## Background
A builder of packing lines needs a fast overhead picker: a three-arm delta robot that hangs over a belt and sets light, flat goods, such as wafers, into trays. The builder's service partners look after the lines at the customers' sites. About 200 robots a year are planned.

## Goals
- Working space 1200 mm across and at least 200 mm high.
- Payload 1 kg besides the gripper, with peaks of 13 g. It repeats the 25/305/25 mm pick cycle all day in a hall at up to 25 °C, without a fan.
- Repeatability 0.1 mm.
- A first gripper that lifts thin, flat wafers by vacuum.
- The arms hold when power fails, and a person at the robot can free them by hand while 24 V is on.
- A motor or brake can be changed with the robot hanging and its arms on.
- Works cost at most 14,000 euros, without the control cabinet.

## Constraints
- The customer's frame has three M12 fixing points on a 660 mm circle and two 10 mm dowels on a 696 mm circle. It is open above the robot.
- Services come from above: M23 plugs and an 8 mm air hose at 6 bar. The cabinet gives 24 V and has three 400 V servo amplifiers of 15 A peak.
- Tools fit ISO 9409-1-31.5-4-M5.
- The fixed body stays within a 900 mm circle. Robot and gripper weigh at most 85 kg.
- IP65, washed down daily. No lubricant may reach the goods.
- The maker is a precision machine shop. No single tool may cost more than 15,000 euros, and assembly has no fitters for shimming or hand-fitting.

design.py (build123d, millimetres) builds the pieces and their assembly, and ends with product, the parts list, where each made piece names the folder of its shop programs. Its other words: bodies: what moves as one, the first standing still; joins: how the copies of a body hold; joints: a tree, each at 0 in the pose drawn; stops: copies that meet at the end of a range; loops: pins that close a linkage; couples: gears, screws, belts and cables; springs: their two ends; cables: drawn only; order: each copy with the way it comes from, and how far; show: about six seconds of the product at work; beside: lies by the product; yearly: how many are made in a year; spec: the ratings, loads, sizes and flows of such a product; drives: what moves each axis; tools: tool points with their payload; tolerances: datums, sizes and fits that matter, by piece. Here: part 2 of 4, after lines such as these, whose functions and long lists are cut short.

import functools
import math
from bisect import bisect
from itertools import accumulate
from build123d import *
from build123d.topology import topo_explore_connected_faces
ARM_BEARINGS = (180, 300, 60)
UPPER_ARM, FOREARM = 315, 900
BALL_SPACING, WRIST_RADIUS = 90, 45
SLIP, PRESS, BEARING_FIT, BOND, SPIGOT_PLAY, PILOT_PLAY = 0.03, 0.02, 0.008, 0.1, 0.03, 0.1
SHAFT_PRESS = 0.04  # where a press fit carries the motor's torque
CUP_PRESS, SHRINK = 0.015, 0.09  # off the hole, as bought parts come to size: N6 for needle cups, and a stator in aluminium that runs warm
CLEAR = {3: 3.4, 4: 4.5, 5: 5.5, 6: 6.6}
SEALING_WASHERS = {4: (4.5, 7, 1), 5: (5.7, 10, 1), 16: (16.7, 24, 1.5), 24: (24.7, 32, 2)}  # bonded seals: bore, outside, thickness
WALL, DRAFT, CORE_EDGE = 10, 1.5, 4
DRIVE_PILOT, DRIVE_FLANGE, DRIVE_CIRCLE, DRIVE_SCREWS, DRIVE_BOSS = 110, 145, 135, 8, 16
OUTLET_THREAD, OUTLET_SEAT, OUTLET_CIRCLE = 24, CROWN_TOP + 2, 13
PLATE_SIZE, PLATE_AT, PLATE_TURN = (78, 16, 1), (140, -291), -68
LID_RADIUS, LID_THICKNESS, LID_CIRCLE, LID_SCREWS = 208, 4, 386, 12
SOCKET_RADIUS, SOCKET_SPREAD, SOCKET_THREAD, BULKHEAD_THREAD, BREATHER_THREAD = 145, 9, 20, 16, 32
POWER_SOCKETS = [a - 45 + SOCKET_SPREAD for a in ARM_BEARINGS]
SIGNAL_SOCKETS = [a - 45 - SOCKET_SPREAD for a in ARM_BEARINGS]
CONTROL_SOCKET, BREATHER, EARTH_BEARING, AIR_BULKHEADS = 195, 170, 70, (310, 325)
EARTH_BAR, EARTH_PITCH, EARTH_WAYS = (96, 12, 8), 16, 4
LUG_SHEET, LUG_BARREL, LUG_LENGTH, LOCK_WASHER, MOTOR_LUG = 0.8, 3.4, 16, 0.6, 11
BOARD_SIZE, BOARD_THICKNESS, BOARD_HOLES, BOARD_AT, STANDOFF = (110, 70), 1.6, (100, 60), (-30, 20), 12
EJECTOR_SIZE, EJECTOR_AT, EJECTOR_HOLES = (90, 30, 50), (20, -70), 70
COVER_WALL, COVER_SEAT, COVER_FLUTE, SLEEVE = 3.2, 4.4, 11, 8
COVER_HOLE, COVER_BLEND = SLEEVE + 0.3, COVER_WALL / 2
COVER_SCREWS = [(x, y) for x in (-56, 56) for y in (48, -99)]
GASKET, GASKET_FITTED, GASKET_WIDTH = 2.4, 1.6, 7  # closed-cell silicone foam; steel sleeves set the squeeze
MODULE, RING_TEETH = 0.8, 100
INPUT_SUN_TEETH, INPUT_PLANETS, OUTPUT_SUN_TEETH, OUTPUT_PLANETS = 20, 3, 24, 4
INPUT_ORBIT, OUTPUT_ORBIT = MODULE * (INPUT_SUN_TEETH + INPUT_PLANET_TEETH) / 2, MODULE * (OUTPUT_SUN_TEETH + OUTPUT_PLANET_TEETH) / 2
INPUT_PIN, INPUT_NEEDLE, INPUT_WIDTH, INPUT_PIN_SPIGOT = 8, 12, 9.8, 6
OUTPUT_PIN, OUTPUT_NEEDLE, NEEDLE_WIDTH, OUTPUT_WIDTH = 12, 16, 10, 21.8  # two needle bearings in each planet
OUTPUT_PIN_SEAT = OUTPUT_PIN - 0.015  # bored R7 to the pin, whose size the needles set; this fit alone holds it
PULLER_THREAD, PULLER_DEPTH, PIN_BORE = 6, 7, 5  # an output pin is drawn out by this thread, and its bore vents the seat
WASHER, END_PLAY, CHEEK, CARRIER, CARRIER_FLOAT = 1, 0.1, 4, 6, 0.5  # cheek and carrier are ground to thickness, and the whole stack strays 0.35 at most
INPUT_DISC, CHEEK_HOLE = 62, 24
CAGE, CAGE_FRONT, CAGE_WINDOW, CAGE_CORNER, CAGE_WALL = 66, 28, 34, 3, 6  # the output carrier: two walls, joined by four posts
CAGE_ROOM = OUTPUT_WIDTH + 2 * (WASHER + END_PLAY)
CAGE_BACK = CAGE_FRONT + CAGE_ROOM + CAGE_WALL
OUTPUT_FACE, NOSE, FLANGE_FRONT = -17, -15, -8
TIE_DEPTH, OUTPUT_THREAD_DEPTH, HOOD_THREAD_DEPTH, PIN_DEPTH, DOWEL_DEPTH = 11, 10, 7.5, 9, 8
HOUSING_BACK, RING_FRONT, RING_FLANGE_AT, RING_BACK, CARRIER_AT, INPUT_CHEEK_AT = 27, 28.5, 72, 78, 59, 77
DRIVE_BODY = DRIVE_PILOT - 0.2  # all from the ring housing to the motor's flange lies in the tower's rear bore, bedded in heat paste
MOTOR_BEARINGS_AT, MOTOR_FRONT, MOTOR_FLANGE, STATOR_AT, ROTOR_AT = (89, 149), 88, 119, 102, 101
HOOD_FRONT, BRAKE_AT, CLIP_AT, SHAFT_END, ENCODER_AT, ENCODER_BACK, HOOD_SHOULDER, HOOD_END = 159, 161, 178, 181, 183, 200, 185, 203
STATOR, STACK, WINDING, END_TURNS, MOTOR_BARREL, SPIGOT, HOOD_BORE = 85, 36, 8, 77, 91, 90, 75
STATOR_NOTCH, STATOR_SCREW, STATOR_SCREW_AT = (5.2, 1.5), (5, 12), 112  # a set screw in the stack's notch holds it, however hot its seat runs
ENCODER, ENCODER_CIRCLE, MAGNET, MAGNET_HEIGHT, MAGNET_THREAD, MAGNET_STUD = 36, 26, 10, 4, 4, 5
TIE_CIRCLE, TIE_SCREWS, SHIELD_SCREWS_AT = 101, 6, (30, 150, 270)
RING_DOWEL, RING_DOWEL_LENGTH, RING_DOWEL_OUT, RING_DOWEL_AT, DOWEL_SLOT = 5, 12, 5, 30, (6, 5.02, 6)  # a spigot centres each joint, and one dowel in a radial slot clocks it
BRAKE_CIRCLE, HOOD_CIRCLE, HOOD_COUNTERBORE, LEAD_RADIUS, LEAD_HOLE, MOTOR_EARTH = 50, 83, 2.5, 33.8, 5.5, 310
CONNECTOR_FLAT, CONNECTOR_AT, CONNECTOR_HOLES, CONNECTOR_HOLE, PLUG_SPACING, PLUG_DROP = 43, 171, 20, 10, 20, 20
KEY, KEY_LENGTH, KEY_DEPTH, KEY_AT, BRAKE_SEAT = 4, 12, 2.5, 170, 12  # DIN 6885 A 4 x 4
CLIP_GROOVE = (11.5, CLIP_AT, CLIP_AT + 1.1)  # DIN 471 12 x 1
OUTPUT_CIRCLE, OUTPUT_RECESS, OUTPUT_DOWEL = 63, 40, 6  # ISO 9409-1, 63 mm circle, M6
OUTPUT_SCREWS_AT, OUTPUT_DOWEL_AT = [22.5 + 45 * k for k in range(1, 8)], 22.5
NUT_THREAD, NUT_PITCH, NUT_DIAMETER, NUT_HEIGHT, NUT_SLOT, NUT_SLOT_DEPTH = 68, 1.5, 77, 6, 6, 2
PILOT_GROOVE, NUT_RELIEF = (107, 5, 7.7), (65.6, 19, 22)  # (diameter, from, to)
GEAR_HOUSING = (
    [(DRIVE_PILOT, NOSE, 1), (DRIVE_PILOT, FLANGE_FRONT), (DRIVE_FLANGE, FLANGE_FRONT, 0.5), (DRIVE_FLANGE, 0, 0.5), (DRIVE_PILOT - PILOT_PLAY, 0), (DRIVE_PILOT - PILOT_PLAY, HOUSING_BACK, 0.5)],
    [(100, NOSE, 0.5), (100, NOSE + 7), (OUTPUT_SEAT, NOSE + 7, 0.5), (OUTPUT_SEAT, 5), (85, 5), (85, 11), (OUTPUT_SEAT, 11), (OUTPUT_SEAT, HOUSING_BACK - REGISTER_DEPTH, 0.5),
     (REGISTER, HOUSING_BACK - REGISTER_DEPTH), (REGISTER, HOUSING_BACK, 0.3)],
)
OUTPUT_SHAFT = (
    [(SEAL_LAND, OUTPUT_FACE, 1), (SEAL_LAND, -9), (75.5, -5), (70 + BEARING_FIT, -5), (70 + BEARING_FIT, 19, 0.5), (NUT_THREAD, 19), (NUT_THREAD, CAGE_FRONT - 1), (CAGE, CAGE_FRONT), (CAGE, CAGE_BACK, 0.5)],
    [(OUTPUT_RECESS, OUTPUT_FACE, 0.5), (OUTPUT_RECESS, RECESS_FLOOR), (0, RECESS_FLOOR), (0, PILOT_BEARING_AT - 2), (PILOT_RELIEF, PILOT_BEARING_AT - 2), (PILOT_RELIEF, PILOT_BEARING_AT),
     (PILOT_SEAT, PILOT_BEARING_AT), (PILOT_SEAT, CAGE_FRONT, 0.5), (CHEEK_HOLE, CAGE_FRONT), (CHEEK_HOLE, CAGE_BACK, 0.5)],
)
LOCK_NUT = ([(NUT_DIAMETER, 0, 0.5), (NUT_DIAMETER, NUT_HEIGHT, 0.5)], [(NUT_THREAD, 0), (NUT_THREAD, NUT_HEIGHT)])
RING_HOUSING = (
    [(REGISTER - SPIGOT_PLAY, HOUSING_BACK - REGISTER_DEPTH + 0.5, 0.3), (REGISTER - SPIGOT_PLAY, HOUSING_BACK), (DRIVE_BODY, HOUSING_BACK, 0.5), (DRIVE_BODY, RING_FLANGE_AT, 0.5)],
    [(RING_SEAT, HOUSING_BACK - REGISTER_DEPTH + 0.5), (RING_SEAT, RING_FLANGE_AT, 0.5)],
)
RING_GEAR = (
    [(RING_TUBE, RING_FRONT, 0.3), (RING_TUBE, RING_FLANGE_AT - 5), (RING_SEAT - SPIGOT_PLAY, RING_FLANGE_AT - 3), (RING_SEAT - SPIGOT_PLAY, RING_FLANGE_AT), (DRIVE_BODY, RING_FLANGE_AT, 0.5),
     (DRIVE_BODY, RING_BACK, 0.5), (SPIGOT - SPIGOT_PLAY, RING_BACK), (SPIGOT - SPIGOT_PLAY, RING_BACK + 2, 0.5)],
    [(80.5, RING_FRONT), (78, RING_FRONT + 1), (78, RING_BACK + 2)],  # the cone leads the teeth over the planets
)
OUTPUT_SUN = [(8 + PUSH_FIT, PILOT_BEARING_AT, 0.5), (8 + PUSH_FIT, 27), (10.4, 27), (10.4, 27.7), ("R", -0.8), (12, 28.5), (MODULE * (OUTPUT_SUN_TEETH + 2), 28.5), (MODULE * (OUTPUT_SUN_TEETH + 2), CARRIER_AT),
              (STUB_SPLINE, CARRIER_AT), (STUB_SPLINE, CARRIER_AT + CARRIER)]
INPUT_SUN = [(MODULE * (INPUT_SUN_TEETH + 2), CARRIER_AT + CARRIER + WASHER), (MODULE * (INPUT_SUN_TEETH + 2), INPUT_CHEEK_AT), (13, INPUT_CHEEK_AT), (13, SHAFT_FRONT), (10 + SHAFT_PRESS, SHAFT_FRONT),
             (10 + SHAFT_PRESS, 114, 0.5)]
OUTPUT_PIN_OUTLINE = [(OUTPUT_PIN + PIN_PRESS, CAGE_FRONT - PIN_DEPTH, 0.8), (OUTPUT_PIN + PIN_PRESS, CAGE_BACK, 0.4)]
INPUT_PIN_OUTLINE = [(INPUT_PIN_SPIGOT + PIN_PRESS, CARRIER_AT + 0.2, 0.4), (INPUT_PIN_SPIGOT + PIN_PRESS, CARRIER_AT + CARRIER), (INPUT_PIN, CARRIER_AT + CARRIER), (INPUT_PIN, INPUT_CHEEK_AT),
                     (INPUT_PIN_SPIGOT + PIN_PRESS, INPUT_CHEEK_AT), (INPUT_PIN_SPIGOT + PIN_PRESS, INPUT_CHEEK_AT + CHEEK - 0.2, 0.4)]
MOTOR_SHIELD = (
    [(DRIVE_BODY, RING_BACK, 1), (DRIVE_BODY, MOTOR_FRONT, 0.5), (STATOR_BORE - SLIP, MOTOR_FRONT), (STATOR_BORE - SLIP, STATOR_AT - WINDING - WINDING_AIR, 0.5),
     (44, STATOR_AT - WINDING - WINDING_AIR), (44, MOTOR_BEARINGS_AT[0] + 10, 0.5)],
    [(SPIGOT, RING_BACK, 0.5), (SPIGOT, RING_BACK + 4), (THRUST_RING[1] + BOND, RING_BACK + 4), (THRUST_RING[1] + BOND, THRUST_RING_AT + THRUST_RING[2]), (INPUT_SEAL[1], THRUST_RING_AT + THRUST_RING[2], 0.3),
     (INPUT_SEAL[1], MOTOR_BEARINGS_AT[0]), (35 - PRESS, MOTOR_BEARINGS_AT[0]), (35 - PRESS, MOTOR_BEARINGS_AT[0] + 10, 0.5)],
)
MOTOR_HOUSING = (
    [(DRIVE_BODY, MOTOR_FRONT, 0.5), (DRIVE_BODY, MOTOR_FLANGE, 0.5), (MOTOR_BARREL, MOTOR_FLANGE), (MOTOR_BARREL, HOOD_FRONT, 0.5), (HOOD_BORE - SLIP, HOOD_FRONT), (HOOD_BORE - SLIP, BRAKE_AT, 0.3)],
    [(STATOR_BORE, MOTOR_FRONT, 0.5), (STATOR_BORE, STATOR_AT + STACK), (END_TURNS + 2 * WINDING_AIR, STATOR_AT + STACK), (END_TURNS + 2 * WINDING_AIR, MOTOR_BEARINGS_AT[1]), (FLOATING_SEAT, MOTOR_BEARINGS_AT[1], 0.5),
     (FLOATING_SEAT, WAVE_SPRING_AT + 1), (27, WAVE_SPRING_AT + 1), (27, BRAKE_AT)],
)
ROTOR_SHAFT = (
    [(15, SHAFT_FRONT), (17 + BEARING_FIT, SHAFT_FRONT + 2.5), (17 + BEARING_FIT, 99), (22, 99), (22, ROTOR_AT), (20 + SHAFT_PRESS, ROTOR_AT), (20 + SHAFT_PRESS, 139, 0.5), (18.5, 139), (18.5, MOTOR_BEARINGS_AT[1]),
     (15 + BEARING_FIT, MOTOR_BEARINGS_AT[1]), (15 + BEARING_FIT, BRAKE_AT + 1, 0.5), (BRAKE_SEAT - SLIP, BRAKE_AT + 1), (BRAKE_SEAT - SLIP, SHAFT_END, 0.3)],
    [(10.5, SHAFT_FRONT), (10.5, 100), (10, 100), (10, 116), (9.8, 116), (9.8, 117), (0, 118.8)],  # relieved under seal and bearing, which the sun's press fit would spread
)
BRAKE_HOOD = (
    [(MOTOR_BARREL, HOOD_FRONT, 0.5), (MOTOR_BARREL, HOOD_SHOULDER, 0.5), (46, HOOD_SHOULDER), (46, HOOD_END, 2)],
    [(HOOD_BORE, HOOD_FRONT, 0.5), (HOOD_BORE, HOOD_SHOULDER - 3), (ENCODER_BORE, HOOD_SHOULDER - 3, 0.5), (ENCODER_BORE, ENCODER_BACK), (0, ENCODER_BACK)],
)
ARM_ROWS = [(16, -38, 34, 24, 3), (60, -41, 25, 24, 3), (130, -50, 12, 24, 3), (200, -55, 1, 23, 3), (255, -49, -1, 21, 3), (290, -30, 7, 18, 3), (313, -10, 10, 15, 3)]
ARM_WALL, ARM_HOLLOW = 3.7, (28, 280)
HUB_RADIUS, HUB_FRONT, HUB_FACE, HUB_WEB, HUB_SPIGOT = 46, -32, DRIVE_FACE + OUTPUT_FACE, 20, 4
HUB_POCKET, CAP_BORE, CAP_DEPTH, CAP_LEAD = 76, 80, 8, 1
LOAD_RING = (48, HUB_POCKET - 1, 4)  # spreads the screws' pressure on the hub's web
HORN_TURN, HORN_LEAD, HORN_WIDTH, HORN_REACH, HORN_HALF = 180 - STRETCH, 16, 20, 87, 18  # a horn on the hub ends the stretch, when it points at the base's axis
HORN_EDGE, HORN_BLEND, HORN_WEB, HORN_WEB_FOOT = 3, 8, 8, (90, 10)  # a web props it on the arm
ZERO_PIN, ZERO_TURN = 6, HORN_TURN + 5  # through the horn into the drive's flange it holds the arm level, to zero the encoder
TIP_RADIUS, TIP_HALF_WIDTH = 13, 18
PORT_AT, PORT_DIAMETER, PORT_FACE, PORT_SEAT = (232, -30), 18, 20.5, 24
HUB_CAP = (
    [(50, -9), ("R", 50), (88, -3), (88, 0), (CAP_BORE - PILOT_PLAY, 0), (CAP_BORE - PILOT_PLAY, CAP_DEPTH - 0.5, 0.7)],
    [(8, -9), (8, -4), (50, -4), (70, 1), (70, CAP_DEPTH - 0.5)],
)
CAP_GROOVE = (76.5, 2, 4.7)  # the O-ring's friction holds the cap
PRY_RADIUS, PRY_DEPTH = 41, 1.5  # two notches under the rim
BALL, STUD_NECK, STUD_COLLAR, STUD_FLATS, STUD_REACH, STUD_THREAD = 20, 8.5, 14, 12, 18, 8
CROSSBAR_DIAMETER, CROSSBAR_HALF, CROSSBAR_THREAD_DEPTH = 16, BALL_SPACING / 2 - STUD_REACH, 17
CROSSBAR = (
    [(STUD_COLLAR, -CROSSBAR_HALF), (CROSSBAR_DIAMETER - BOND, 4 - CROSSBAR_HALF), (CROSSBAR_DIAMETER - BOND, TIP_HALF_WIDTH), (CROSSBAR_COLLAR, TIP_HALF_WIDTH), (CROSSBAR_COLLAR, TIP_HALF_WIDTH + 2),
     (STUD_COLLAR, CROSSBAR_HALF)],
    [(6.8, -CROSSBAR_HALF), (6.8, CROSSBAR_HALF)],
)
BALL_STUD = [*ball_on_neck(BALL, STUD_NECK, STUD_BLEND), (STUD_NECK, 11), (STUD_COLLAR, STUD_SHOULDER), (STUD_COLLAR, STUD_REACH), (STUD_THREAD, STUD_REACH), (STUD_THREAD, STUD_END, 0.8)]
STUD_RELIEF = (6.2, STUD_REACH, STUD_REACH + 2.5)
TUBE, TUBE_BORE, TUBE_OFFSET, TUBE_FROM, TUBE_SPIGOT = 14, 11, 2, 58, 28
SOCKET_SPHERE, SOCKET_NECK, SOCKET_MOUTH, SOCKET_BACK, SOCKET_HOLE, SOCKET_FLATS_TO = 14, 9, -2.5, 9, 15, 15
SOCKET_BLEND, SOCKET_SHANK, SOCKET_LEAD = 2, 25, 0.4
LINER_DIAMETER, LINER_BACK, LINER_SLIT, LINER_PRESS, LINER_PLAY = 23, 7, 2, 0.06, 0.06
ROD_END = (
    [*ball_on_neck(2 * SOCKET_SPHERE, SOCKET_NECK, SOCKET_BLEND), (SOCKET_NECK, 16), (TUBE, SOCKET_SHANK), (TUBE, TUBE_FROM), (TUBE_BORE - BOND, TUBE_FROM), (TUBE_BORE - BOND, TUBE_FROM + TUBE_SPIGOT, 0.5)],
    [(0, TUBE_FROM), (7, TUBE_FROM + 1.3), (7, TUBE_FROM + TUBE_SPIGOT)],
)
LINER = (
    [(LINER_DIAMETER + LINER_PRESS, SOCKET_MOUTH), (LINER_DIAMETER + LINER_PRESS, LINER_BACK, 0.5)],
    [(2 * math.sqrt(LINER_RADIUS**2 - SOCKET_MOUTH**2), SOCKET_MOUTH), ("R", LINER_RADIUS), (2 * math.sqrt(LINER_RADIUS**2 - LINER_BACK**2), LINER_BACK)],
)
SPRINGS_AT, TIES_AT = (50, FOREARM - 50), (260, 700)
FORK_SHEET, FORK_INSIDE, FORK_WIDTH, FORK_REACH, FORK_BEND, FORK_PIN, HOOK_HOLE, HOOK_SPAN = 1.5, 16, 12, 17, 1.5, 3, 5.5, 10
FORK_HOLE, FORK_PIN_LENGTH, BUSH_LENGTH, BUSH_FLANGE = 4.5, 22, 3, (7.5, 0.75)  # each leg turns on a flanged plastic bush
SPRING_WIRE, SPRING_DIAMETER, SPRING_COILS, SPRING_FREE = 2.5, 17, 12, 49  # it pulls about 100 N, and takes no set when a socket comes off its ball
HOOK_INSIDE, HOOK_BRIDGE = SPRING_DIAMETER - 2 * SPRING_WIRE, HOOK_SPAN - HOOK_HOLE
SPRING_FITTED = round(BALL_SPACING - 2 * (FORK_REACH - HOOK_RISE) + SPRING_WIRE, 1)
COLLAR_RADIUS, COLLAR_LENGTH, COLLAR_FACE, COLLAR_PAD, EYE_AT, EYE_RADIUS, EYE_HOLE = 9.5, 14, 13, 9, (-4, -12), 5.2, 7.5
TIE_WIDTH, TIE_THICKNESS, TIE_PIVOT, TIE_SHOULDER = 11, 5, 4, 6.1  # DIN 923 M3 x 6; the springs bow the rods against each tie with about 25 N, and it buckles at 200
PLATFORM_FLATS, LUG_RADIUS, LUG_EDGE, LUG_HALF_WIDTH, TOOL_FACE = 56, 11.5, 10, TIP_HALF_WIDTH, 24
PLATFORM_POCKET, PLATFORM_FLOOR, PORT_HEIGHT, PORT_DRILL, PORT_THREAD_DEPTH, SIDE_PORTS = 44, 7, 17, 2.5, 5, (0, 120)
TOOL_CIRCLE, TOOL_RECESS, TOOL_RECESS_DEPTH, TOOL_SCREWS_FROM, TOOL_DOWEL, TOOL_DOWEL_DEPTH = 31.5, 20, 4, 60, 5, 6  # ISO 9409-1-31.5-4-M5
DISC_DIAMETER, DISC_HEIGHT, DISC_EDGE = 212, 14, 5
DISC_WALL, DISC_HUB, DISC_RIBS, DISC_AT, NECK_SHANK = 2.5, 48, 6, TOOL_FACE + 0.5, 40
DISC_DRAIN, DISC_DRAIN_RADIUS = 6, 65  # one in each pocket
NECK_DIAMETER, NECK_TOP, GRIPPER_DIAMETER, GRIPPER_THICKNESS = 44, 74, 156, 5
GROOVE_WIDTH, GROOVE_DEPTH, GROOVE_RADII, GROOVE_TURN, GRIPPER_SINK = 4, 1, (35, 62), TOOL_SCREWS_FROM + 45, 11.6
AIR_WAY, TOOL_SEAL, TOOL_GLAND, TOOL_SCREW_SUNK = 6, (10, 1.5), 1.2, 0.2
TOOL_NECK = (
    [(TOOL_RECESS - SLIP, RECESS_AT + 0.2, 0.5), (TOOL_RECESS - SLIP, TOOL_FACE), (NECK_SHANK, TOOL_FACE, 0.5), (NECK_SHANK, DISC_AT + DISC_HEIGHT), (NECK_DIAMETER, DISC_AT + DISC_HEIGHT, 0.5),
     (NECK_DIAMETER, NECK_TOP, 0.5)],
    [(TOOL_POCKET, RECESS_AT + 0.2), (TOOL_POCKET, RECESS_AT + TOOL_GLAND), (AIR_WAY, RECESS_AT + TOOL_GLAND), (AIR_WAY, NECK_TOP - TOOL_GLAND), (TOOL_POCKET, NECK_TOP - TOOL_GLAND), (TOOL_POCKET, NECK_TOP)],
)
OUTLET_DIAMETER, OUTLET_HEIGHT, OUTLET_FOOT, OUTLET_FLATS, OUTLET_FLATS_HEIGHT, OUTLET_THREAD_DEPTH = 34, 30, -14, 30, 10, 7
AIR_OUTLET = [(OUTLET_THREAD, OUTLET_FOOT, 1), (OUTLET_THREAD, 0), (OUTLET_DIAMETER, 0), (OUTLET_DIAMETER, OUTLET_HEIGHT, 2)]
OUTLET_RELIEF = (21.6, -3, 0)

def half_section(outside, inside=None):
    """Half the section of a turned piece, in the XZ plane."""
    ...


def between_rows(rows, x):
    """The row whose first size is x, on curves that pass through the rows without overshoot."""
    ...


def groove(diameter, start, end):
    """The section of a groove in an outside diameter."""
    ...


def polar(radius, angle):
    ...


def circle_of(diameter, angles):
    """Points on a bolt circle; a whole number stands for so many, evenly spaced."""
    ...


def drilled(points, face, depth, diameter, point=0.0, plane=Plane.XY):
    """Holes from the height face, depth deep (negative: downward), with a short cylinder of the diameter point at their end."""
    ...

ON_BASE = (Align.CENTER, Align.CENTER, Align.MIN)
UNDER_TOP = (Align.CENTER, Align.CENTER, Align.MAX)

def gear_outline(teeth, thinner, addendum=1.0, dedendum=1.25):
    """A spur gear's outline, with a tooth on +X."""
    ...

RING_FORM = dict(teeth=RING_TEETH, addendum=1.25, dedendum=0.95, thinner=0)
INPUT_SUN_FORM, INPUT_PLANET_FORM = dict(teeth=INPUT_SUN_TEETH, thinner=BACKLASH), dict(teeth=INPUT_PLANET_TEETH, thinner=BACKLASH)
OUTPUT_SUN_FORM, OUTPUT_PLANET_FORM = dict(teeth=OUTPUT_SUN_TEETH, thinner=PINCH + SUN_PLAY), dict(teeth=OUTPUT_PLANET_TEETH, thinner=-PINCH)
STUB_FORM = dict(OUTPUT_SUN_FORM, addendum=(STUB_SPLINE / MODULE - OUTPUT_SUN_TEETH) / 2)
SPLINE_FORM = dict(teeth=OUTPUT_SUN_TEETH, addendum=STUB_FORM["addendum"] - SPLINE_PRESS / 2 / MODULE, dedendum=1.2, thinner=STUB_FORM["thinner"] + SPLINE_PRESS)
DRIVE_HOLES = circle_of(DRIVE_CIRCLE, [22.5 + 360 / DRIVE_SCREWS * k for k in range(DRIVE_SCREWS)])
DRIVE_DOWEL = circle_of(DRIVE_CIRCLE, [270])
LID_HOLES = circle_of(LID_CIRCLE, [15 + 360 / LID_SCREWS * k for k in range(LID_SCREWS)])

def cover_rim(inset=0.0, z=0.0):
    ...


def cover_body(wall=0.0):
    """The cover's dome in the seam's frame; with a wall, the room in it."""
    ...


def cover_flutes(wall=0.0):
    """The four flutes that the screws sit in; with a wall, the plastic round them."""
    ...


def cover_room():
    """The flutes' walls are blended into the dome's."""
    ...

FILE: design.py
def make_drive_cover():
    with BuildPart() as cover:
        add(cover_body())
        add(cover_room(), mode=Mode.SUBTRACT)
        add(cover_flutes(), mode=Mode.SUBTRACT)
        add(drilled(COVER_SCREWS, 0, COVER_SEAT, COVER_HOLE), mode=Mode.SUBTRACT)
    return cover.part


def make_cover_gasket():
    with BuildPart() as gasket:
        with BuildSketch():
            add(Face(cover_rim(0.5)))
            add(Face(cover_rim(0.5 + GASKET_WIDTH)), mode=Mode.SUBTRACT)
            with Locations(*COVER_SCREWS):
                Circle(SLEEVE / 2 + 4)
                Circle(SLEEVE / 2, mode=Mode.SUBTRACT)
        extrude(amount=GASKET)
    return gasket.part


# ---- Lid

LID_SOCKETS = circle_of(2 * SOCKET_RADIUS, [*POWER_SOCKETS, *SIGNAL_SOCKETS, CONTROL_SOCKET])
LID_BULKHEADS, LID_BREATHER = circle_of(2 * SOCKET_RADIUS, AIR_BULKHEADS), circle_of(2 * SOCKET_RADIUS, [BREATHER])
EARTH_PLACE = Location(polar(SOCKET_RADIUS, EARTH_BEARING), EARTH_BEARING + 90)
EARTH_HOLES = [(EARTH_PITCH * (k - (EARTH_WAYS + 1) / 2), 0) for k in range(EARTH_WAYS + 2)]  # the outer two hold the bar
EARTH_FEET = [tuple((EARTH_PLACE * Pos(EARTH_HOLES[k])).position)[:2] for k in (0, -1)]
BOARD_CORNERS = [(x * BOARD_HOLES[0] / 2, y * BOARD_HOLES[1] / 2) for x in (-1, 1) for y in (-1, 1)]
BOARD_POSTS = [(BOARD_AT[0] + x, BOARD_AT[1] + y) for x, y in BOARD_CORNERS]
EJECTOR_FEET = [(EJECTOR_AT[0] + side * EJECTOR_HOLES / 2, EJECTOR_AT[1]) for side in (-1, 1)]
STANDOFF_SHANK = 4.2


def make_lid():
    with BuildPart() as lid:
        Cylinder(LID_RADIUS, LID_THICKNESS, align=ON_BASE)
        for points, diameter in ((LID_HOLES + EARTH_FEET, CLEAR[5]), (LID_SOCKETS, SOCKET_THREAD + 0.4), (LID_BULKHEADS, BULKHEAD_THREAD + 0.4), (LID_BREATHER, BREATHER_THREAD + 0.4),
                                 (BOARD_POSTS, STANDOFF_SHANK), (EJECTOR_FEET, CLEAR[4])):
            with Locations(*points):
                Hole(diameter / 2)
    return lid.part


def make_board():
    with BuildPart() as board:
        with BuildSketch():
            Rectangle(*BOARD_SIZE)
            with Locations(*BOARD_CORNERS):
                Circle(1.6, mode=Mode.SUBTRACT)
        extrude(amount=BOARD_THICKNESS)
    return board.part


def make_rating_plate():
    with BuildPart() as plate:
        with BuildSketch():
            RectangleRounded(*PLATE_SIZE[:2], 2)
        extrude(amount=PLATE_SIZE[2])
    return plate.part


OUTLET_HOLES = circle_of(OUTLET_CIRCLE, ARM_BEARINGS)


def make_air_outlet():
    with BuildPart() as outlet:
        revolve(half_section(AIR_OUTLET), Axis.Z)
        revolve(groove(*OUTLET_RELIEF), Axis.Z, mode=Mode.SUBTRACT)
        with Locations(*OUTLET_HOLES):
            Hole(4.2 / 2)
        add(drilled(OUTLET_HOLES, OUTLET_HEIGHT, -OUTLET_THREAD_DEPTH, 5), mode=Mode.SUBTRACT)
        add(drilled(OUTLET_HOLES, OUTLET_FOOT, OUTLET_THREAD_DEPTH, 5), mode=Mode.SUBTRACT)
        with Locations((0, 0, OUTLET_HEIGHT)):
            with PolarLocations(OUTLET_FLATS / 2 + 2, 2):
                Box(4, OUTLET_DIAMETER, OUTLET_FLATS_HEIGHT, align=UNDER_TOP, mode=Mode.SUBTRACT)
    return outlet.part


# ---- Planetary gear

TIE_HOLES, RING_DOWEL_HOLE, SHIELD_HOLES = circle_of(TIE_CIRCLE, TIE_SCREWS), circle_of(TIE_CIRCLE, [RING_DOWEL_AT]), circle_of(TIE_CIRCLE, SHIELD_SCREWS_AT)
OUTPUT_HOLES, OUTPUT_DOWEL_HOLE = circle_of(OUTPUT_CIRCLE, OUTPUT_SCREWS_AT), circle_of(OUTPUT_CIRCLE, [OUTPUT_DOWEL_AT])
OUTPUT_PINS, INPUT_PINS = circle_of(2 * OUTPUT_ORBIT, OUTPUT_PLANETS), circle_of(2 * INPUT_ORBIT, INPUT_PLANETS)
ZERO_HOLE = circle_of(DRIVE_CIRCLE, [ZERO_TURN])
CAGE_PLANES = [Plane((0, 0, CAGE_FRONT + CAGE_ROOM / 2), (0, 0, 1), (*polar(1, 360 / OUTPUT_PLANETS * k), 0)) for k in range(OUTPUT_PLANETS)]


def dowel_slot():
    with BuildSketch(mode=Mode.PRIVATE) as sketch:
        with Locations(Location(RING_DOWEL_HOLE[0], RING_DOWEL_AT)):
            SlotOverall(*DOWEL_SLOT[:2])
    return sketch.sketch


def cage_window():
    with BuildSketch(mode=Mode.PRIVATE) as sketch:
        RectangleRounded(CAGE_ROOM, CAGE_WINDOW, CAGE_CORNER)
    return sketch.sketch


def make_gear_housing():
    with BuildPart() as housing:
        revolve(half_section(*GEAR_HOUSING), Axis.Z)
        revolve(groove(*PILOT_GROOVE), Axis.Z, mode=Mode.SUBTRACT)
        with Locations(*DRIVE_HOLES):
            Hole(CLEAR[5] / 2)
        with Locations(*DRIVE_DOWEL):
            Hole((RING_DOWEL - PRESS) / 2)
        with Locations(*ZERO_HOLE):
            Hole(ZERO_PIN / 2)
        add(drilled(TIE_HOLES, HOUSING_BACK, -TIE_DEPTH, 5, 4.2), mode=Mode.SUBTRACT)
        extrude(Plane.XY.offset(HOUSING_BACK) * dowel_slot(), amount=-DOWEL_SLOT[2], mode=Mode.SUBTRACT)
    return housing.part


def make_output_shaft():
    """Output flange, bearing seats and planet carrier in one piece. The planets go in through its windows, and each pin sits in both walls."""
    with BuildPart() as shaft:
        revolve(half_section(*OUTPUT_SHAFT), Axis.Z)
        revolve(groove(*NUT_RELIEF), Axis.Z, mode=Mode.SUBTRACT)
        add(drilled(OUTPUT_HOLES, OUTPUT_FACE, OUTPUT_THREAD_DEPTH, 6, 5), mode=Mode.SUBTRACT)
        add(drilled(OUTPUT_DOWEL_HOLE, OUTPUT_FACE, DOWEL_DEPTH + 1, OUTPUT_DOWEL - PRESS, 5.8), mode=Mode.SUBTRACT)
        for plane in CAGE_PLANES[:2]:
            extrude(plane * cage_window(), amount=CAGE, both=True, mode=Mode.SUBTRACT)
        add(drilled(OUTPUT_PINS, CAGE_BACK, CAGE_FRONT - PIN_DEPTH - CAGE_BACK, OUTPUT_PIN_SEAT), mode=Mode.SUBTRACT)
    return shaft.part


def make_lock_nut():
    with BuildPart() as nut:
        revolve(half_section(*LOCK_NUT), Axis.Z)
        with Locations((0, 0, NUT_HEIGHT)):
            with PolarLocations(NUT_DIAMETER / 2, 4):
                Box(16, NUT_SLOT, NUT_SLOT_DEPTH, align=UNDER_TOP, mode=Mode.SUBTRACT)
    return nut.part


def make_ring_housing():
    """It stands round the ring gear's tube without touching it, and carries the ring's flange."""
    with BuildPart() as housing:
        revolve(half_section(*RING_HOUSING), Axis.Z)
        with Locations(*TIE_HOLES):
            Hole(CLEAR[5] / 2, RING_BACK)
        with Locations(*RING_DOWEL_HOLE):
            Hole((RING_DOWEL - PRESS) / 2, RING_BACK)
    return housing.part


def make_ring_gear():
    with BuildPart() as ring:
        revolve(half_section(*RING_GEAR), Axis.Z)
        extrude(gear_outline(**RING_FORM), amount=RING_BACK + 3, mode=Mode.SUBTRACT)
        with Locations(*TIE_HOLES):
            Hole(CLEAR[5] / 2, RING_BACK + 3)
        extrude(dowel_slot(), amount=RING_BACK + 3, mode=Mode.SUBTRACT)
    return ring.part


def make_planet(form, width, bore):
    with BuildPart() as planet:
        extrude(gear_outline(**form), amount=width)
        Hole((bore - CUP_PRESS) / 2)
    return planet.part


def make_output_planet():
    return make_planet(OUTPUT_PLANET_FORM, OUTPUT_WIDTH, OUTPUT_NEEDLE)


def make_input_planet():
    return make_planet(INPUT_PLANET_FORM, INPUT_WIDTH, INPUT_NEEDLE)


def make_sun(blank, *forms):
    tips = [MODULE * (form["teeth"] + 2 * form.get("addendum", 1)) for form in forms]
    with BuildPart() as sun:
        revolve(half_section([c for c in blank if c[0] == "R" or c[0] < min(tips) - 1]), Axis.Z)
        for form, tip in zip(forms, tips):
            start, end = (c[1] for c in blank if c[0] != "R" and math.isclose(c[0], tip))
            extrude(Plane.XY.offset(start) * gear_outline(**form), amount=end - start)
    return sun.part


def make_output_sun():
    return make_sun(OUTPUT_SUN, OUTPUT_SUN_FORM, STUB_FORM)


def make_input_sun():
    return make_sun(INPUT_SUN, INPUT_SUN_FORM)


def make_output_pin():
    with BuildPart() as pin:
        revolve(half_section(OUTPUT_PIN_OUTLINE), Axis.Z)
        Hole(PIN_BORE / 2, CAGE_BACK)
        add(drilled([(0, 0)], CAGE_BACK, -PULLER_DEPTH, PULLER_THREAD), mode=Mode.SUBTRACT)
    return pin.part


def make_input_pin():
    with BuildPart() as pin:
        revolve(half_section(INPUT_PIN_OUTLINE), Axis.Z)
    return pin.part


def make_input_carrier():
    """The output sun's teeth are its spline."""
    with BuildPart() as carrier:
        Cylinder(INPUT_DISC / 2, CARRIER, align=ON_BASE)
        extrude(gear_outline(**SPLINE_FORM), amount=CARRIER, mode=Mode.SUBTRACT)
        with Locations(*INPUT_PINS):
            Hole(INPUT_PIN_SPIGOT / 2)
    return carrier.part


def make_input_cheek():
    with BuildPart() as cheek:
        Cylinder(INPUT_DISC / 2, CHEEK, align=ON_BASE)
        Hole(CHEEK_HOLE / 2)
        with Locations(*INPUT_PINS):
            Hole(INPUT_PIN_SPIGOT / 2)
    return cheek.part


# ---- Motor

BRAKE_HOLES, HOOD_HOLES, LEAD_AT = circle_of(BRAKE_CIRCLE, (90, 210, 330)), circle_of(HOOD_CIRCLE, (45, 135, 225, 315)), [(0, -LEAD_RADIUS)]
MOTOR_EARTH_HOLE, ENCODER_HOLES = circle_of(2 * LEAD_RADIUS, [MOTOR_EARTH]), circle_of(ENCODER_CIRCLE, 2)
CONNECTOR_PLANE = Plane((0, -CONNECTOR_FLAT, CONNECTOR_AT), (1, 0, 0), (0, -1, 0))
NOTCH_PLANE = Plane((0, STATOR / 2 - STATOR_NOTCH[1], STATOR_SCREW_AT), (1, 0, 0), (0, 1, 0))
CONNECTOR_FEET = [(side * CONNECTOR_HOLES / 2, 0) for side in (-1, 1)]


def make_motor_shield():
    with BuildPart() as shield:
        revolve(half_section(*MOTOR_SHIELD), Axis.Z)
        add(drilled(TIE_HOLES, RING_BACK, MOTOR_FRONT - RING_BACK, CLEAR[5]), mode=Mode.SUBTRACT)
        add(drilled(SHIELD_HOLES, RING_BACK, MOTOR_FRONT - RING_BACK, 4), mode=Mode.SUBTRACT)
    return shield.part


def make_motor_housing():
    with BuildPart() as housing:
        revolve(half_section(*MOTOR_HOUSING), Axis.Z)
        add(drilled(TIE_HOLES, MOTOR_FRONT, MOTOR_FLANGE - MOTOR_FRONT, CLEAR[5]), mode=Mode.SUBTRACT)
        add(drilled(SHIELD_HOLES, MOTOR_FRONT, MOTOR_FLANGE - MOTOR_FRONT, CLEAR[4]), mode=Mode.SUBTRACT)
        add(drilled(BRAKE_HOLES + MOTOR_EARTH_HOLE, BRAKE_AT, -13, 3), mode=Mode.SUBTRACT)
        add(drilled(LEAD_AT, BRAKE_AT, -13, LEAD_HOLE), mode=Mode.SUBTRACT)
        add(drilled(HOOD_HOLES, HOOD_FRONT, -HOOD_THREAD_DEPTH, 3, 2.5), mode=Mode.SUBTRACT)
        add(drilled([(0, 0)], 0, DRIVE_BODY / 2, STATOR_SCREW[0], plane=NOTCH_PLANE), mode=Mode.SUBTRACT)
    return housing.part


def key_outline():
    with BuildSketch(Plane((0, BRAKE_SEAT / 2 - KEY_DEPTH, KEY_AT), (0, 0, 1), (0, 1, 0))) as sketch:
        SlotOverall(KEY_LENGTH, KEY)
    return sketch.sketch


def make_rotor_shaft():
    with BuildPart() as shaft:
        revolve(half_section(*ROTOR_SHAFT), Axis.Z)
        revolve(groove(*CLIP_GROOVE), Axis.Z, mode=Mode.SUBTRACT)
        extrude(key_outline(), amount=KEY, mode=Mode.SUBTRACT)
        add(drilled([(0, 0)], SHAFT_END, -MAGNET_STUD - 2, MAGNET_THREAD, 3.3), mode=Mode.SUBTRACT)
    return shaft.part


def make_brake_hood():
    """Covers the brake, centres the encoder and carries the connector."""
    with BuildPart() as hood:
        revolve(half_section(*BRAKE_HOOD), Axis.Z)
        add(drilled(HOOD_HOLES, HOOD_FRONT, HOOD_SHOULDER - HOOD_FRONT, CLEAR[3]), mode=Mode.SUBTRACT)
        add(drilled(HOOD_HOLES, HOOD_SHOULDER, -HOOD_COUNTERBORE, 6), mode=Mode.SUBTRACT)
        with Locations(*[(x, y, HOOD_END) for x, y in ENCODER_HOLES]):
            CounterSinkHole(CLEAR[3] / 2, 2.24 * 3 / 2, HOOD_END - ENCODER_BACK, counter_sink_angle=90)
        with Locations(CONNECTOR_PLANE):
            Box(40, 40, 4, align=ON_BASE, mode=Mode.SUBTRACT)
        add(drilled([(0, 0)], 0, -8, CONNECTOR_HOLE, plane=CONNECTOR_PLANE), mode=Mode.SUBTRACT)
        add(drilled(CONNECTOR_FEET, 0, -8, 3, plane=CONNECTOR_PLANE), mode=Mode.SUBTRACT)
    return hood.part



def arm_section(x, y0, y1, half, fullness):
    """The arm's outline across X; both halves lean in from the middle plane by the draft."""
    y, deep, edges = (y0 + y1) / 2, (y1 - y0) / 2, []
    lean = math.tan(math.radians(2)) * half
    for high in (half, -half):
        turns = [k * math.pi / 400 for k in range(401)]
        rise = [abs(math.sin(t)) ** (2 / fullness) if 0 < k < 400 else 0 for k, t in enumerate(turns)]
        fine = [Vector(x, y + (deep - lean * r) * math.copysign(abs(math.cos(t)) ** (2 / fullness), math.cos(t)), high * r) for t, r in zip(turns, rise)]
        run = [0, *accumulate((b - a).length for a, b in zip(fine, fine[1:]))]
        spots = [(bisect(run, s := run[-1] * k / 12) - 1, s) for k in range(1, 12)]
        points = [fine[0], *(fine[i] + (fine[i + 1] - fine[i]) * ((s - run[i]) / (run[i + 1] - run[i])) for i, s in spots), fine[-1]]
        ways = [Vector(0, -lean, way * high).normalized() * (run[-1] / 12) for way in (1, -1)]
        edges.append(Edge.make_spline(points, ways, parameters=list(range(13)), scale=False))
    return Wire(edges)


def inner_row(x, wall):
    row = between_rows(ARM_ROWS, x)
    inward = [wall * math.hypot(1, b - a) for a, b in zip(row, between_rows(ARM_ROWS, x + 1))]
    return x, row[1] + inward[1], row[2] - inward[2], row[3] - inward[3], row[4]


@functools.cache
def arm_body(wall=0.0):
    start, end = ARM_HOLLOW if wall else (ARM_ROWS[0][0], ARM_ROWS[-1][0])
    return Solid.make_loft([arm_section(*inner_row(start + (end - start) * k / 19, wall)) for k in range(20)])


def barrel(radius, low, high):
    """A boss that narrows by the draft to both sides of the parting."""
    lean = math.tan(math.radians(DRAFT))
    return half_section([(2 * (radius + low * lean), low), (2 * radius, 0), (2 * (radius - high * lean), high)])


def arm_skin(stock=0):
    """Hub, arm and tip; stock is left on the faces that are milled."""
    with BuildPart(mode=Mode.PRIVATE) as skin:
        revolve(barrel(HUB_RADIUS, HUB_FRONT - stock, HUB_FACE + stock), Axis.Z)
        add(Pos(UPPER_ARM, 0) * revolve(barrel(TIP_RADIUS, -TIP_HALF_WIDTH - stock, TIP_HALF_WIDTH + stock), Axis.Z, mode=Mode.PRIVATE))
        add(arm_body())
        place = Rot(0, 0, HORN_TURN) * Pos(0, HORN_LEAD - HORN_WIDTH / 2)
        with BuildSketch() as horn:
            Circle(HUB_RADIUS - 1)
            with Locations(place):
                Rectangle(HORN_REACH, HORN_WIDTH, align=(Align.MIN, Align.CENTER))
            for along, radius in ((HUB_RADIUS, HORN_BLEND), (HORN_REACH, HORN_EDGE)):
                fillet(horn.vertices().sort_by_distance((place * Pos(along, 0)).position)[:2], radius)
        extrude(amount=HORN_HALF, both=True, taper=DRAFT)
        with BuildSketch():
            Polygon((0, 0), HORN_WEB_FOOT, tuple((place * Pos(HORN_REACH - 2 * HORN_EDGE, 0)).position)[:2], align=None)
        extrude(amount=HORN_WEB / 2, both=True, taper=2 * DRAFT)
    return skin.part


def arm_hollow():
    return arm_body(ARM_WALL).split(Plane.XY.offset(HUB_WEB - 0.3), Keep.BOTTOM)

def make_upper_arm():
    with BuildPart() as arm:
        add(arm_skin())
        add(arm_hollow(), mode=Mode.SUBTRACT)
        add(drilled([(0, 0)], HUB_FRONT, HUB_WEB - HUB_FRONT, HUB_POCKET), mode=Mode.SUBTRACT)
        add(drilled([(0, 0)], HUB_FRONT, CAP_DEPTH, CAP_BORE), mode=Mode.SUBTRACT)
        with Locations((0, 0, HUB_FRONT)):
            Cone(CAP_BORE / 2 + CAP_LEAD, CAP_BORE / 2, CAP_LEAD, align=ON_BASE, mode=Mode.SUBTRACT)
        add(drilled([(0, 0)], HUB_FACE, HUB_SPIGOT, OUTPUT_RECESS - PILOT_PLAY))
        add(drilled(OUTPUT_HOLES, HUB_WEB, HUB_FACE - HUB_WEB, CLEAR[6]), mode=Mode.SUBTRACT)
        add(drilled(OUTPUT_DOWEL_HOLE, HUB_WEB, HUB_FACE - HUB_WEB, OUTPUT_DOWEL), mode=Mode.SUBTRACT)
        with Locations((UPPER_ARM, 0)):
            Hole(CROSSBAR_DIAMETER / 2)
        with Locations(*ZERO_HOLE):
            Hole(ZERO_PIN / 2)
        with Locations(PORT_AT):
            Hole(PORT_DIAMETER / 2)
        for side in (-1, 1):
            add(drilled([PORT_AT], side * PORT_FACE, side * 5, PORT_SEAT), mode=Mode.SUBTRACT)
    return arm.part


def make_hub_cap():
    with BuildPart() as cap:
        revolve(half_section(*HUB_CAP), Axis.Z)
        revolve(groove(*CAP_GROOVE), Axis.Z, mode=Mode.SUBTRACT)
        with PolarLocations(PRY_RADIUS + 3, 2):
            Box(6, CAP_BORE, PRY_DEPTH, align=UNDER_TOP, mode=Mode.SUBTRACT)
    return cap.part


def make_load_ring():
    bore, outside, thickness = LOAD_RING
    with BuildPart() as ring:
        Cylinder(outside / 2, thickness, align=ON_BASE)
        Hole(bore / 2)
        with Locations(*OUTPUT_HOLES):
            Hole(CLEAR[6] / 2)
    return ring.part


# ---- Ball joints and forearms

def make_crossbar():
    with BuildPart() as bar:
        revolve(half_section(*CROSSBAR), Axis.Z)
        for side in (-1, 1):
            add(drilled([(0, 0)], side * CROSSBAR_HALF, -side * CROSSBAR_THREAD_DEPTH, STUD_THREAD), mode=Mode.SUBTRACT)
    return bar.part


def make_ball_stud():
    with BuildPart() as stud:
        revolve(half_section(BALL_STUD), Axis.Z)
        revolve(groove(*STUD_RELIEF), Axis.Z, mode=Mode.SUBTRACT)
        with Locations((0, 0, STUD_REACH)):
            with PolarLocations(STUD_FLATS / 2 + 2, 2):
                Box(4, STUD_COLLAR, 8, align=UNDER_TOP, mode=Mode.SUBTRACT)
    return stud.part


SOCKET_PLANE = Plane((0, -TUBE_OFFSET, 0), (1, 0, 0), (0, 1, 0))  # through the ball's centre, facing outboard


def make_rod_end():
    with BuildPart() as end:
        revolve(half_section(*ROD_END), Axis.Z)
        with Locations((0, SOCKET_MOUTH - TUBE_OFFSET - 5, SOCKET_FLATS_TO), (0, SOCKET_BACK - TUBE_OFFSET + 5, SOCKET_FLATS_TO)):
            Box(30, 10, 30, align=UNDER_TOP, mode=Mode.SUBTRACT)
        add(drilled([(0, 0)], SOCKET_MOUTH, LINER_BACK - SOCKET_MOUTH, LINER_DIAMETER, plane=SOCKET_PLANE), mode=Mode.SUBTRACT)
        with Locations(SOCKET_PLANE.offset(SOCKET_MOUTH)):
            Cone(LINER_DIAMETER / 2 + SOCKET_LEAD, LINER_DIAMETER / 2, SOCKET_LEAD, align=ON_BASE, mode=Mode.SUBTRACT)
        add(drilled([(0, 0)], LINER_BACK, SOCKET_BACK - LINER_BACK, SOCKET_HOLE, plane=SOCKET_PLANE), mode=Mode.SUBTRACT)
        with Locations(Location((0, -TUBE_OFFSET, SPRINGS_AT[0]), (0, 90, 0))):
            Cylinder(FORK_PIN / 2, TUBE, mode=Mode.SUBTRACT)
    return end.part


def make_liner():
    with BuildPart() as liner:
        revolve(half_section(*LINER), Axis.Z)
        Box(LINER_DIAMETER, LINER_SLIT, 2 * BALL, align=(Align.MIN, Align.CENTER, Align.CENTER), mode=Mode.SUBTRACT)
    return liner.part


def make_spring_fork():
    """A stirrup that straddles a rod end; the spring's hook passes through its two holes."""
    half = FORK_INSIDE / 2
    with BuildPart() as fork:
        with BuildSketch(Plane.XY.offset(-FORK_WIDTH / 2)):
            with Locations((0, -FORK_REACH - FORK_SHEET)):
                RectangleRounded(2 * (half + FORK_SHEET), 40, FORK_BEND + FORK_SHEET, align=(Align.CENTER, Align.MIN))
            with Locations((0, -FORK_REACH)):
                RectangleRounded(2 * half, 60, FORK_BEND, align=(Align.CENTER, Align.MIN), mode=Mode.SUBTRACT)
        extrude(amount=FORK_WIDTH)
        with BuildSketch(Plane.YZ):
            with Locations((-FORK_REACH, 0)):
                SlotCenterToCenter(2 * FORK_REACH, FORK_WIDTH)
            Circle(FORK_HOLE / 2, mode=Mode.SUBTRACT)
        extrude(amount=half + 2, both=True, mode=Mode.INTERSECT)
        add(drilled(circle_of(HOOK_SPAN, 2), FORK_REACH - FORK_BEND, FORK_BEND + FORK_SHEET, HOOK_HOLE, plane=Plane.XZ), mode=Mode.SUBTRACT)
    return fork.part


def make_spring():  # a plain tube for the coils and a ring for each hook, over the fitted length, which ends in the middle of the hooks' wire
    radius = (SPRING_DIAMETER - SPRING_WIRE) / 2
    with BuildPart() as spring:
        with Locations((0, 0, SPRING_FITTED / 2)):
            Cylinder(SPRING_DIAMETER / 2, SPRING_FITTED - 2 * HOOK_INSIDE)
            Hole(HOOK_INSIDE / 2)
        with Locations([Location((0, 0, z), (90, 0, 0)) for z in (radius, SPRING_FITTED - radius)]):
            Torus(radius, SPRING_WIRE / 2)
        Cylinder(SPRING_DIAMETER, SPRING_FITTED, align=ON_BASE, mode=Mode.INTERSECT)
    return spring.part


def collar_outline():
    with BuildSketch() as sketch:
        Circle(COLLAR_RADIUS)
        with Locations((0, -TUBE_OFFSET)):
            Rectangle(COLLAR_FACE, COLLAR_PAD, align=(Align.MIN, Align.CENTER))
        with Locations(EYE_AT):
            Circle(EYE_RADIUS)
        fillet([v for v in sketch.vertices() if 0 < abs(v.X) < COLLAR_FACE - 1 and v.X < COLLAR_RADIUS - 0.01 and abs(math.hypot(v.X, v.Y) - COLLAR_RADIUS) < 0.01], 2)
    return sketch.sketch


def make_tie_collar():
    """Bonded on a tube; it carries a tie's pivot in line with the balls, and an eye for the hose."""
    with BuildPart() as collar:
        extrude(collar_outline(), amount=COLLAR_LENGTH / 2, both=True)
        Hole((TUBE + BOND) / 2)
        with Locations(EYE_AT):
            Hole(EYE_HOLE / 2)
        add(drilled([(-TUBE_OFFSET, 0)], COLLAR_FACE, -9, 3, plane=Plane.YZ), mode=Mode.SUBTRACT)
    return collar.part


def make_tie():
    with BuildPart() as tie:
        with BuildSketch():
            SlotCenterToCenter(BALL_SPACING, TIE_WIDTH)
            with GridLocations(BALL_SPACING, 0, 2, 1):
                Circle(TIE_PIVOT / 2 + 0.2, mode=Mode.SUBTRACT)
        extrude(amount=TIE_THICKNESS)
    return tie.part


# ---- Platform and tool

TOOL_HOLES = circle_of(TOOL_CIRCLE, [TOOL_SCREWS_FROM + 90 * k for k in range(4)])
TOOL_DOWEL_HOLE = circle_of(TOOL_CIRCLE, [TOOL_SCREWS_FROM + 135])
PORT_PLANES = [Plane((*polar(PLATFORM_FLATS / 2, a), PORT_HEIGHT), z_dir=(*polar(1, a), 0)) for a in SIDE_PORTS]


def platform_outline(lugs):
    with BuildSketch() as sketch:
        RegularPolygon(PLATFORM_FLATS / 2, 6, major_radius=False, rotation=30)
        if lugs:
            with PolarLocations(0, 3):
                Rectangle(WRIST_RADIUS + LUG_RADIUS, 2 * LUG_HALF_WIDTH, align=(Align.MIN, Align.CENTER))
        fillet([v for v in sketch.vertices() if math.hypot(v.X, v.Y) < WRIST_RADIUS], 6)
    return sketch.sketch


def make_platform():
    with BuildPart() as platform:
        extrude(platform_outline(lugs=True), amount=LUG_RADIUS, both=True)
        fillet([e for e in platform.edges() if math.hypot(e.center().X, e.center().Y) > WRIST_RADIUS + LUG_RADIUS - 0.01 and abs(e.center().Z) > 1], LUG_EDGE)
        extrude(Plane.XY.offset(LUG_RADIUS) * platform_outline(lugs=False), amount=TOOL_FACE - LUG_RADIUS)
        with PolarLocations(WRIST_RADIUS, 3):
            Cylinder(CROSSBAR_DIAMETER / 2, 2 * LUG_HALF_WIDTH, rotation=(90, 0, 0), mode=Mode.SUBTRACT)
        add(drilled([(0, 0)], -LUG_RADIUS, LUG_RADIUS + PLATFORM_FLOOR, PLATFORM_POCKET), mode=Mode.SUBTRACT)
        add(drilled([(0, 0)], TOOL_FACE, -TOOL_RECESS_DEPTH, TOOL_RECESS), mode=Mode.SUBTRACT)
        with Locations(*TOOL_HOLES):
            Hole(5 / 2)
        add(drilled(TOOL_DOWEL_HOLE, TOOL_FACE, -TOOL_DOWEL_DEPTH, TOOL_DOWEL, 4.8), mode=Mode.SUBTRACT)
        Hole(4.2 / 2)
        add(drilled([(0, 0)], PLATFORM_FLOOR, PORT_THREAD_DEPTH, 5), mode=Mode.SUBTRACT)
        for port in PORT_PLANES:
            add(drilled([(0, 0)], 0, -PORT_THREAD_DEPTH, 5, 4.2, port), mode=Mode.SUBTRACT)
            add(drilled([(0, 0)], 0, -PLATFORM_FLATS / 2, PORT_DRILL, plane=port), mode=Mode.SUBTRACT)
    return platform.part


def make_tool_disc():
    with BuildPart() as disc:
        Cylinder(DISC_DIAMETER / 2, DISC_HEIGHT, align=ON_BASE)
        fillet(disc.edges().sort_by(Axis.Z)[-1], DISC_EDGE)
        with BuildSketch():
            Circle(DISC_DIAMETER / 2 - DISC_WALL - 1)
            Circle(DISC_HUB / 2, mode=Mode.SUBTRACT)
            with PolarLocations(0, DISC_RIBS, 30):
                Rectangle(DISC_DIAMETER / 2, DISC_WALL, align=(Align.MIN, Align.CENTER), mode=Mode.SUBTRACT)
        extrude(amount=DISC_HEIGHT - DISC_WALL, mode=Mode.SUBTRACT)
        Hole(NECK_SHANK / 2 + 0.25)
        with PolarLocations(DISC_DRAIN_RADIUS, DISC_RIBS):
            Hole(DISC_DRAIN / 2)
    return disc.part


def make_tool_neck():
    """It passes through the disc and is clamped metal on metal, with an O-ring at each end."""
    with BuildPart() as neck:
        revolve(half_section(*TOOL_NECK), Axis.Z)
        with Locations(*TOOL_HOLES):
            Hole(CLEAR[5] / 2, NECK_TOP + 1)
    return neck.part


def make_gripper_plate():
    """A flat vacuum plate for wafers; grooves spread the vacuum from its middle."""
    with BuildPart() as plate:
        Cylinder(GRIPPER_DIAMETER / 2, GRIPPER_THICKNESS, align=ON_BASE)
        with BuildSketch(Plane.XY.offset(GRIPPER_THICKNESS)):
            for radius in GROOVE_RADII[::-1]:
                Circle(radius + GROOVE_WIDTH / 2)
                Circle(radius - GROOVE_WIDTH / 2, mode=Mode.SUBTRACT)
            with PolarLocations(0, 2, GROOVE_TURN, 180):
                Rectangle(2 * GROOVE_RADII[-1], GROOVE_WIDTH)
        extrude(amount=-GROOVE_DEPTH, mode=Mode.SUBTRACT)
        Hole(AIR_WAY / 2)
        with Locations(*[(x, y, GRIPPER_THICKNESS) for x, y in TOOL_HOLES]):
            CounterSinkHole(CLEAR[5] / 2, GRIPPER_SINK / 2, counter_sink_angle=90)
    return plate.part


# ---- Bought parts, to their catalogue sizes

CAP_HEADS = {3: (5.5, 2.5), 4: (7, 3), 5: (8.5, 4), 6: (10, 5)}


def make_turned(outside, inside=None):
    with BuildPart() as part:
        revolve(half_section(outside, inside), Axis.Z)
    return part.part


def make_ring(bore, outside, width, start=0):
    return make_turned([(outside, start), (outside, start + width)], [(bore, start), (bore, start + width)])


def make_screw(size, length, sunk=False):
    head, key = CAP_HEADS[size]
    top = 0 if sunk else size
    with BuildPart() as screw:
        revolve(half_section([(size, -length, 0.12 * size), *([(size, -0.62 * size), (2.24 * size, 0)] if sunk else [(size, 0), (head, 0), (head, size, 0.1 * size)])]), Axis.Z)
        with BuildSketch(Plane.XY.offset(top)):
            RegularPolygon((key - sunk) / 2, 6, major_radius=False)
        extrude(amount=-0.5 * size, mode=Mode.SUBTRACT)
    return screw.part


def make_set_screw(size, length):
    with BuildPart() as screw:
        revolve(half_section([(size, -length, 0.12 * size), (size, 0)]), Axis.Z)
        with BuildSketch():
            RegularPolygon(size / 4, 6, major_radius=False)
        extrude(amount=-0.8 * size, mode=Mode.SUBTRACT)
    return screw.part


def make_shoulder_screw():
    with BuildPart() as screw:
        revolve(half_section([(3, -4.5, 0.4), (3, 0), (TIE_PIVOT, 0), (TIE_PIVOT, TIE_SHOULDER), (7, TIE_SHOULDER), (7, TIE_SHOULDER + 1.8, 0.3)]), Axis.Z)
        with Locations((0, 0, TIE_SHOULDER + 1.8)):
            Box(8, 0.8, 0.9, align=UNDER_TOP, mode=Mode.SUBTRACT)
    return screw.part


def make_nut(thread, flats, height):
    with BuildPart() as nut:
        with BuildSketch():
            RegularPolygon(flats / 2, 6, major_radius=False)
            Circle(thread / 2, mode=Mode.SUBTRACT)
        extrude(amount=height)
    return nut.part


def make_earth_lug(screw, length):
    with BuildPart() as lug:
        with BuildSketch():
            Circle(screw)
            Rectangle(length - 4, LUG_BARREL - 1, align=(Align.MIN, Align.CENTER))
            Circle(screw / 2 + 0.15, mode=Mode.SUBTRACT)
        extrude(amount=LUG_SHEET)
        with Locations(Location((length, 0, LUG_BARREL / 2 + 0.1), (0, 90, 0))):
            Cylinder(LUG_BARREL / 2, 5, align=UNDER_TOP)
    return lug.part


def make_earth_bar():
    with BuildPart() as bar:
        Box(*EARTH_BAR, align=ON_BASE)
        with Locations(*EARTH_HOLES):
            Hole(5 / 2)
    return bar.part


def make_dowel(diameter, length):
    return make_turned([(diameter, 0, 0.1 * diameter), (diameter, length, 0.1 * diameter)])


def make_grooved_pin():  # the three raised edges of its middle third are drawn as a band
    third, band = FORK_PIN_LENGTH / 3, FORK_PIN + 0.08
    return make_turned([(FORK_PIN, 0, 0.3), (FORK_PIN, third - 0.5), (band, third), (band, 2 * third), (FORK_PIN, 2 * third + 0.5), (FORK_PIN, FORK_PIN_LENGTH, 0.3)])


def make_standoff():  # its head, which sinks into the sheet, is drawn as a band
    return make_turned([(STANDOFF_SHANK + 0.06, 0), (STANDOFF_SHANK + 0.06, LID_THICKNESS - 1), (STANDOFF_SHANK, LID_THICKNESS), (STANDOFF_SHANK, STANDOFF)], [(0, 3), (3, 3), (3, STANDOFF)])


def make_sealing_washer(size):
    return make_ring(*SEALING_WASHERS[size])


def make_o_ring(bore, cord):
    with BuildPart() as ring:
        Torus((bore + cord) / 2, cord / 2)
    return ring.part


def make_bearing(bore, outside, width, split):  # balls, cage and seals are drawn as part of the outer ring
    """Inner and outer ring."""
    lip = outside - (outside - bore) / 4
    race = lambda diameter, play: [(diameter, width / 3 + play), (diameter - 1.2, width / 3 + play), (diameter - 1.2, 2 * width / 3 - play), (diameter, 2 * width / 3 - play)]
    shielded = [(lip, 0), (lip, 0.3), (split + 0.1, 0.3), *race(split + 0.1, 0.05), (split + 0.1, width - 0.3), (lip, width - 0.3), (lip, width)]
    return make_turned([(split, 0), *race(split, 0), (split, width)], [(bore, 0), (bore, width)]), make_turned([(outside, 0), (outside, width)], shielded)


def make_lip_seal(shaft, seat, width):
    return make_turned([(seat + 0.3, 0), (seat + 0.3, width, 0.4)], [(shaft + 4, 0), (shaft - 0.2, width - 2.5), (shaft + 3, width)])


def make_circlip():
    diameter, start, _ = CLIP_GROOVE
    with BuildPart() as clip:
        with BuildSketch(Plane.XY.offset(start)):
            with Locations((0, 0.4)):
                Circle(diameter / 2 + 1.7)
            with Locations((0, -diameter / 2)):
                Rectangle(8, 6.6)
                Rectangle(1.5, 8, mode=Mode.SUBTRACT)
            Circle(diameter / 2, mode=Mode.SUBTRACT)
        extrude(amount=1)
    return clip.part


def make_encoder():
    """The sensor in its case, and the magnet that is screwed into the shaft's end."""
    with BuildPart() as case:
        revolve(half_section([(ENCODER, ENCODER_AT), (ENCODER, ENCODER_BACK, 0.5)], [(MAGNET + 2, ENCODER_AT), (MAGNET + 2, SHAFT_END + MAGNET_HEIGHT + 1), (0, SHAFT_END + MAGNET_HEIGHT + 1)]), Axis.Z)
        add(drilled(ENCODER_HOLES, ENCODER_BACK, -7, 3), mode=Mode.SUBTRACT)
    return case.part, make_turned([(MAGNET_THREAD, SHAFT_END - MAGNET_STUD, 0.4), (MAGNET_THREAD, SHAFT_END), (MAGNET, SHAFT_END), (MAGNET, SHAFT_END + MAGNET_HEIGHT, 0.3)])


def make_fork_bush():
    (flange, thickness), bore = BUSH_FLANGE, FORK_PIN + 0.05
    return make_turned([(flange, -thickness), (flange, 0), (FORK_HOLE + SHAFT_PRESS, 0), (FORK_HOLE + SHAFT_PRESS, BUSH_LENGTH - thickness, 0.3)], [(bore, -thickness), (bore, BUSH_LENGTH - thickness)])


def make_stator():
    front, back = STATOR_AT, STATOR_AT + STACK
    with BuildPart() as stator:
        revolve(half_section([(END_TURNS, front - WINDING, 2), (END_TURNS, front), (STATOR, front), (STATOR, back), (END_TURNS, back), (END_TURNS, back + WINDING, 2)],
                             [(52, front - WINDING, 2), (52, front), (48, front), (48, back), (52, back), (52, back + WINDING, 2)]), Axis.Z)
        with Locations(NOTCH_PLANE):
            Box(STATOR_NOTCH[0], 2 * STACK, STATOR_NOTCH[1], align=ON_BASE, mode=Mode.SUBTRACT)
    return stator.part


def make_rotor():
    with BuildPart() as rotor:
        add(make_ring(20, 41, STACK + 2, ROTOR_AT))
        with BuildSketch(Plane.XY.offset(STATOR_AT)):
            Circle(23.5)
            Circle(20, mode=Mode.SUBTRACT)
            with PolarLocations(22, 10):
                Rectangle(5, 2, mode=Mode.SUBTRACT)
        extrude(amount=STACK)
    return rotor.part


def make_brake():
    """The magnet body with its armature and springs, and the keyed hub with its friction disc, which a circlip holds on."""
    end = CLIP_AT - BRAKE_AT
    with BuildPart() as body:
        revolve(half_section([(60, 0), (60, 18, 1)], [(24, 0), (24, 2.8), (42, 2.8), (42, 6.2), (24, 6.2), (24, 18)]), Axis.Z)
        with Locations(*[(x, y, 18) for x, y in BRAKE_HOLES]):
            CounterBoreHole(CLEAR[3] / 2, 3, 4)
    with BuildPart() as hub:
        revolve(half_section([(22, 1), (22, 3), (41, 3), (41, 6), (22, 6), (22, end)], [(BRAKE_SEAT, 1), (BRAKE_SEAT, end)]), Axis.Z)
        Box(KEY, BRAKE_SEAT / 2 + 1.8, end, align=(Align.CENTER, Align.MIN, Align.MIN), mode=Mode.SUBTRACT)
    return body.part, hub.part


def make_key():
    with BuildPart() as key:
        extrude(key_outline(), amount=KEY)
    return key.part


def make_twin_connector():
    """On the hood's flat: a power socket and a feedback socket, side by side, that face the gear."""
    with BuildPart() as block:
        Box(27, 22, 3, align=ON_BASE)
        Box(13, 20, PLUG_DROP, align=ON_BASE)
        with Locations((0, -8, PLUG_DROP)):
            Box(2 * PLUG_SPACING - 3, 8, 17)
        with Locations(*[Location((x, -12, PLUG_DROP), (90, 0, 0)) for x in (-PLUG_SPACING / 2, PLUG_SPACING / 2)]):
            Cylinder(7.5, 8, align=ON_BASE)
        with Locations(*CONNECTOR_FEET):
            Cylinder(CLEAR[3] / 2, 3, align=ON_BASE, mode=Mode.SUBTRACT)
    return block.part
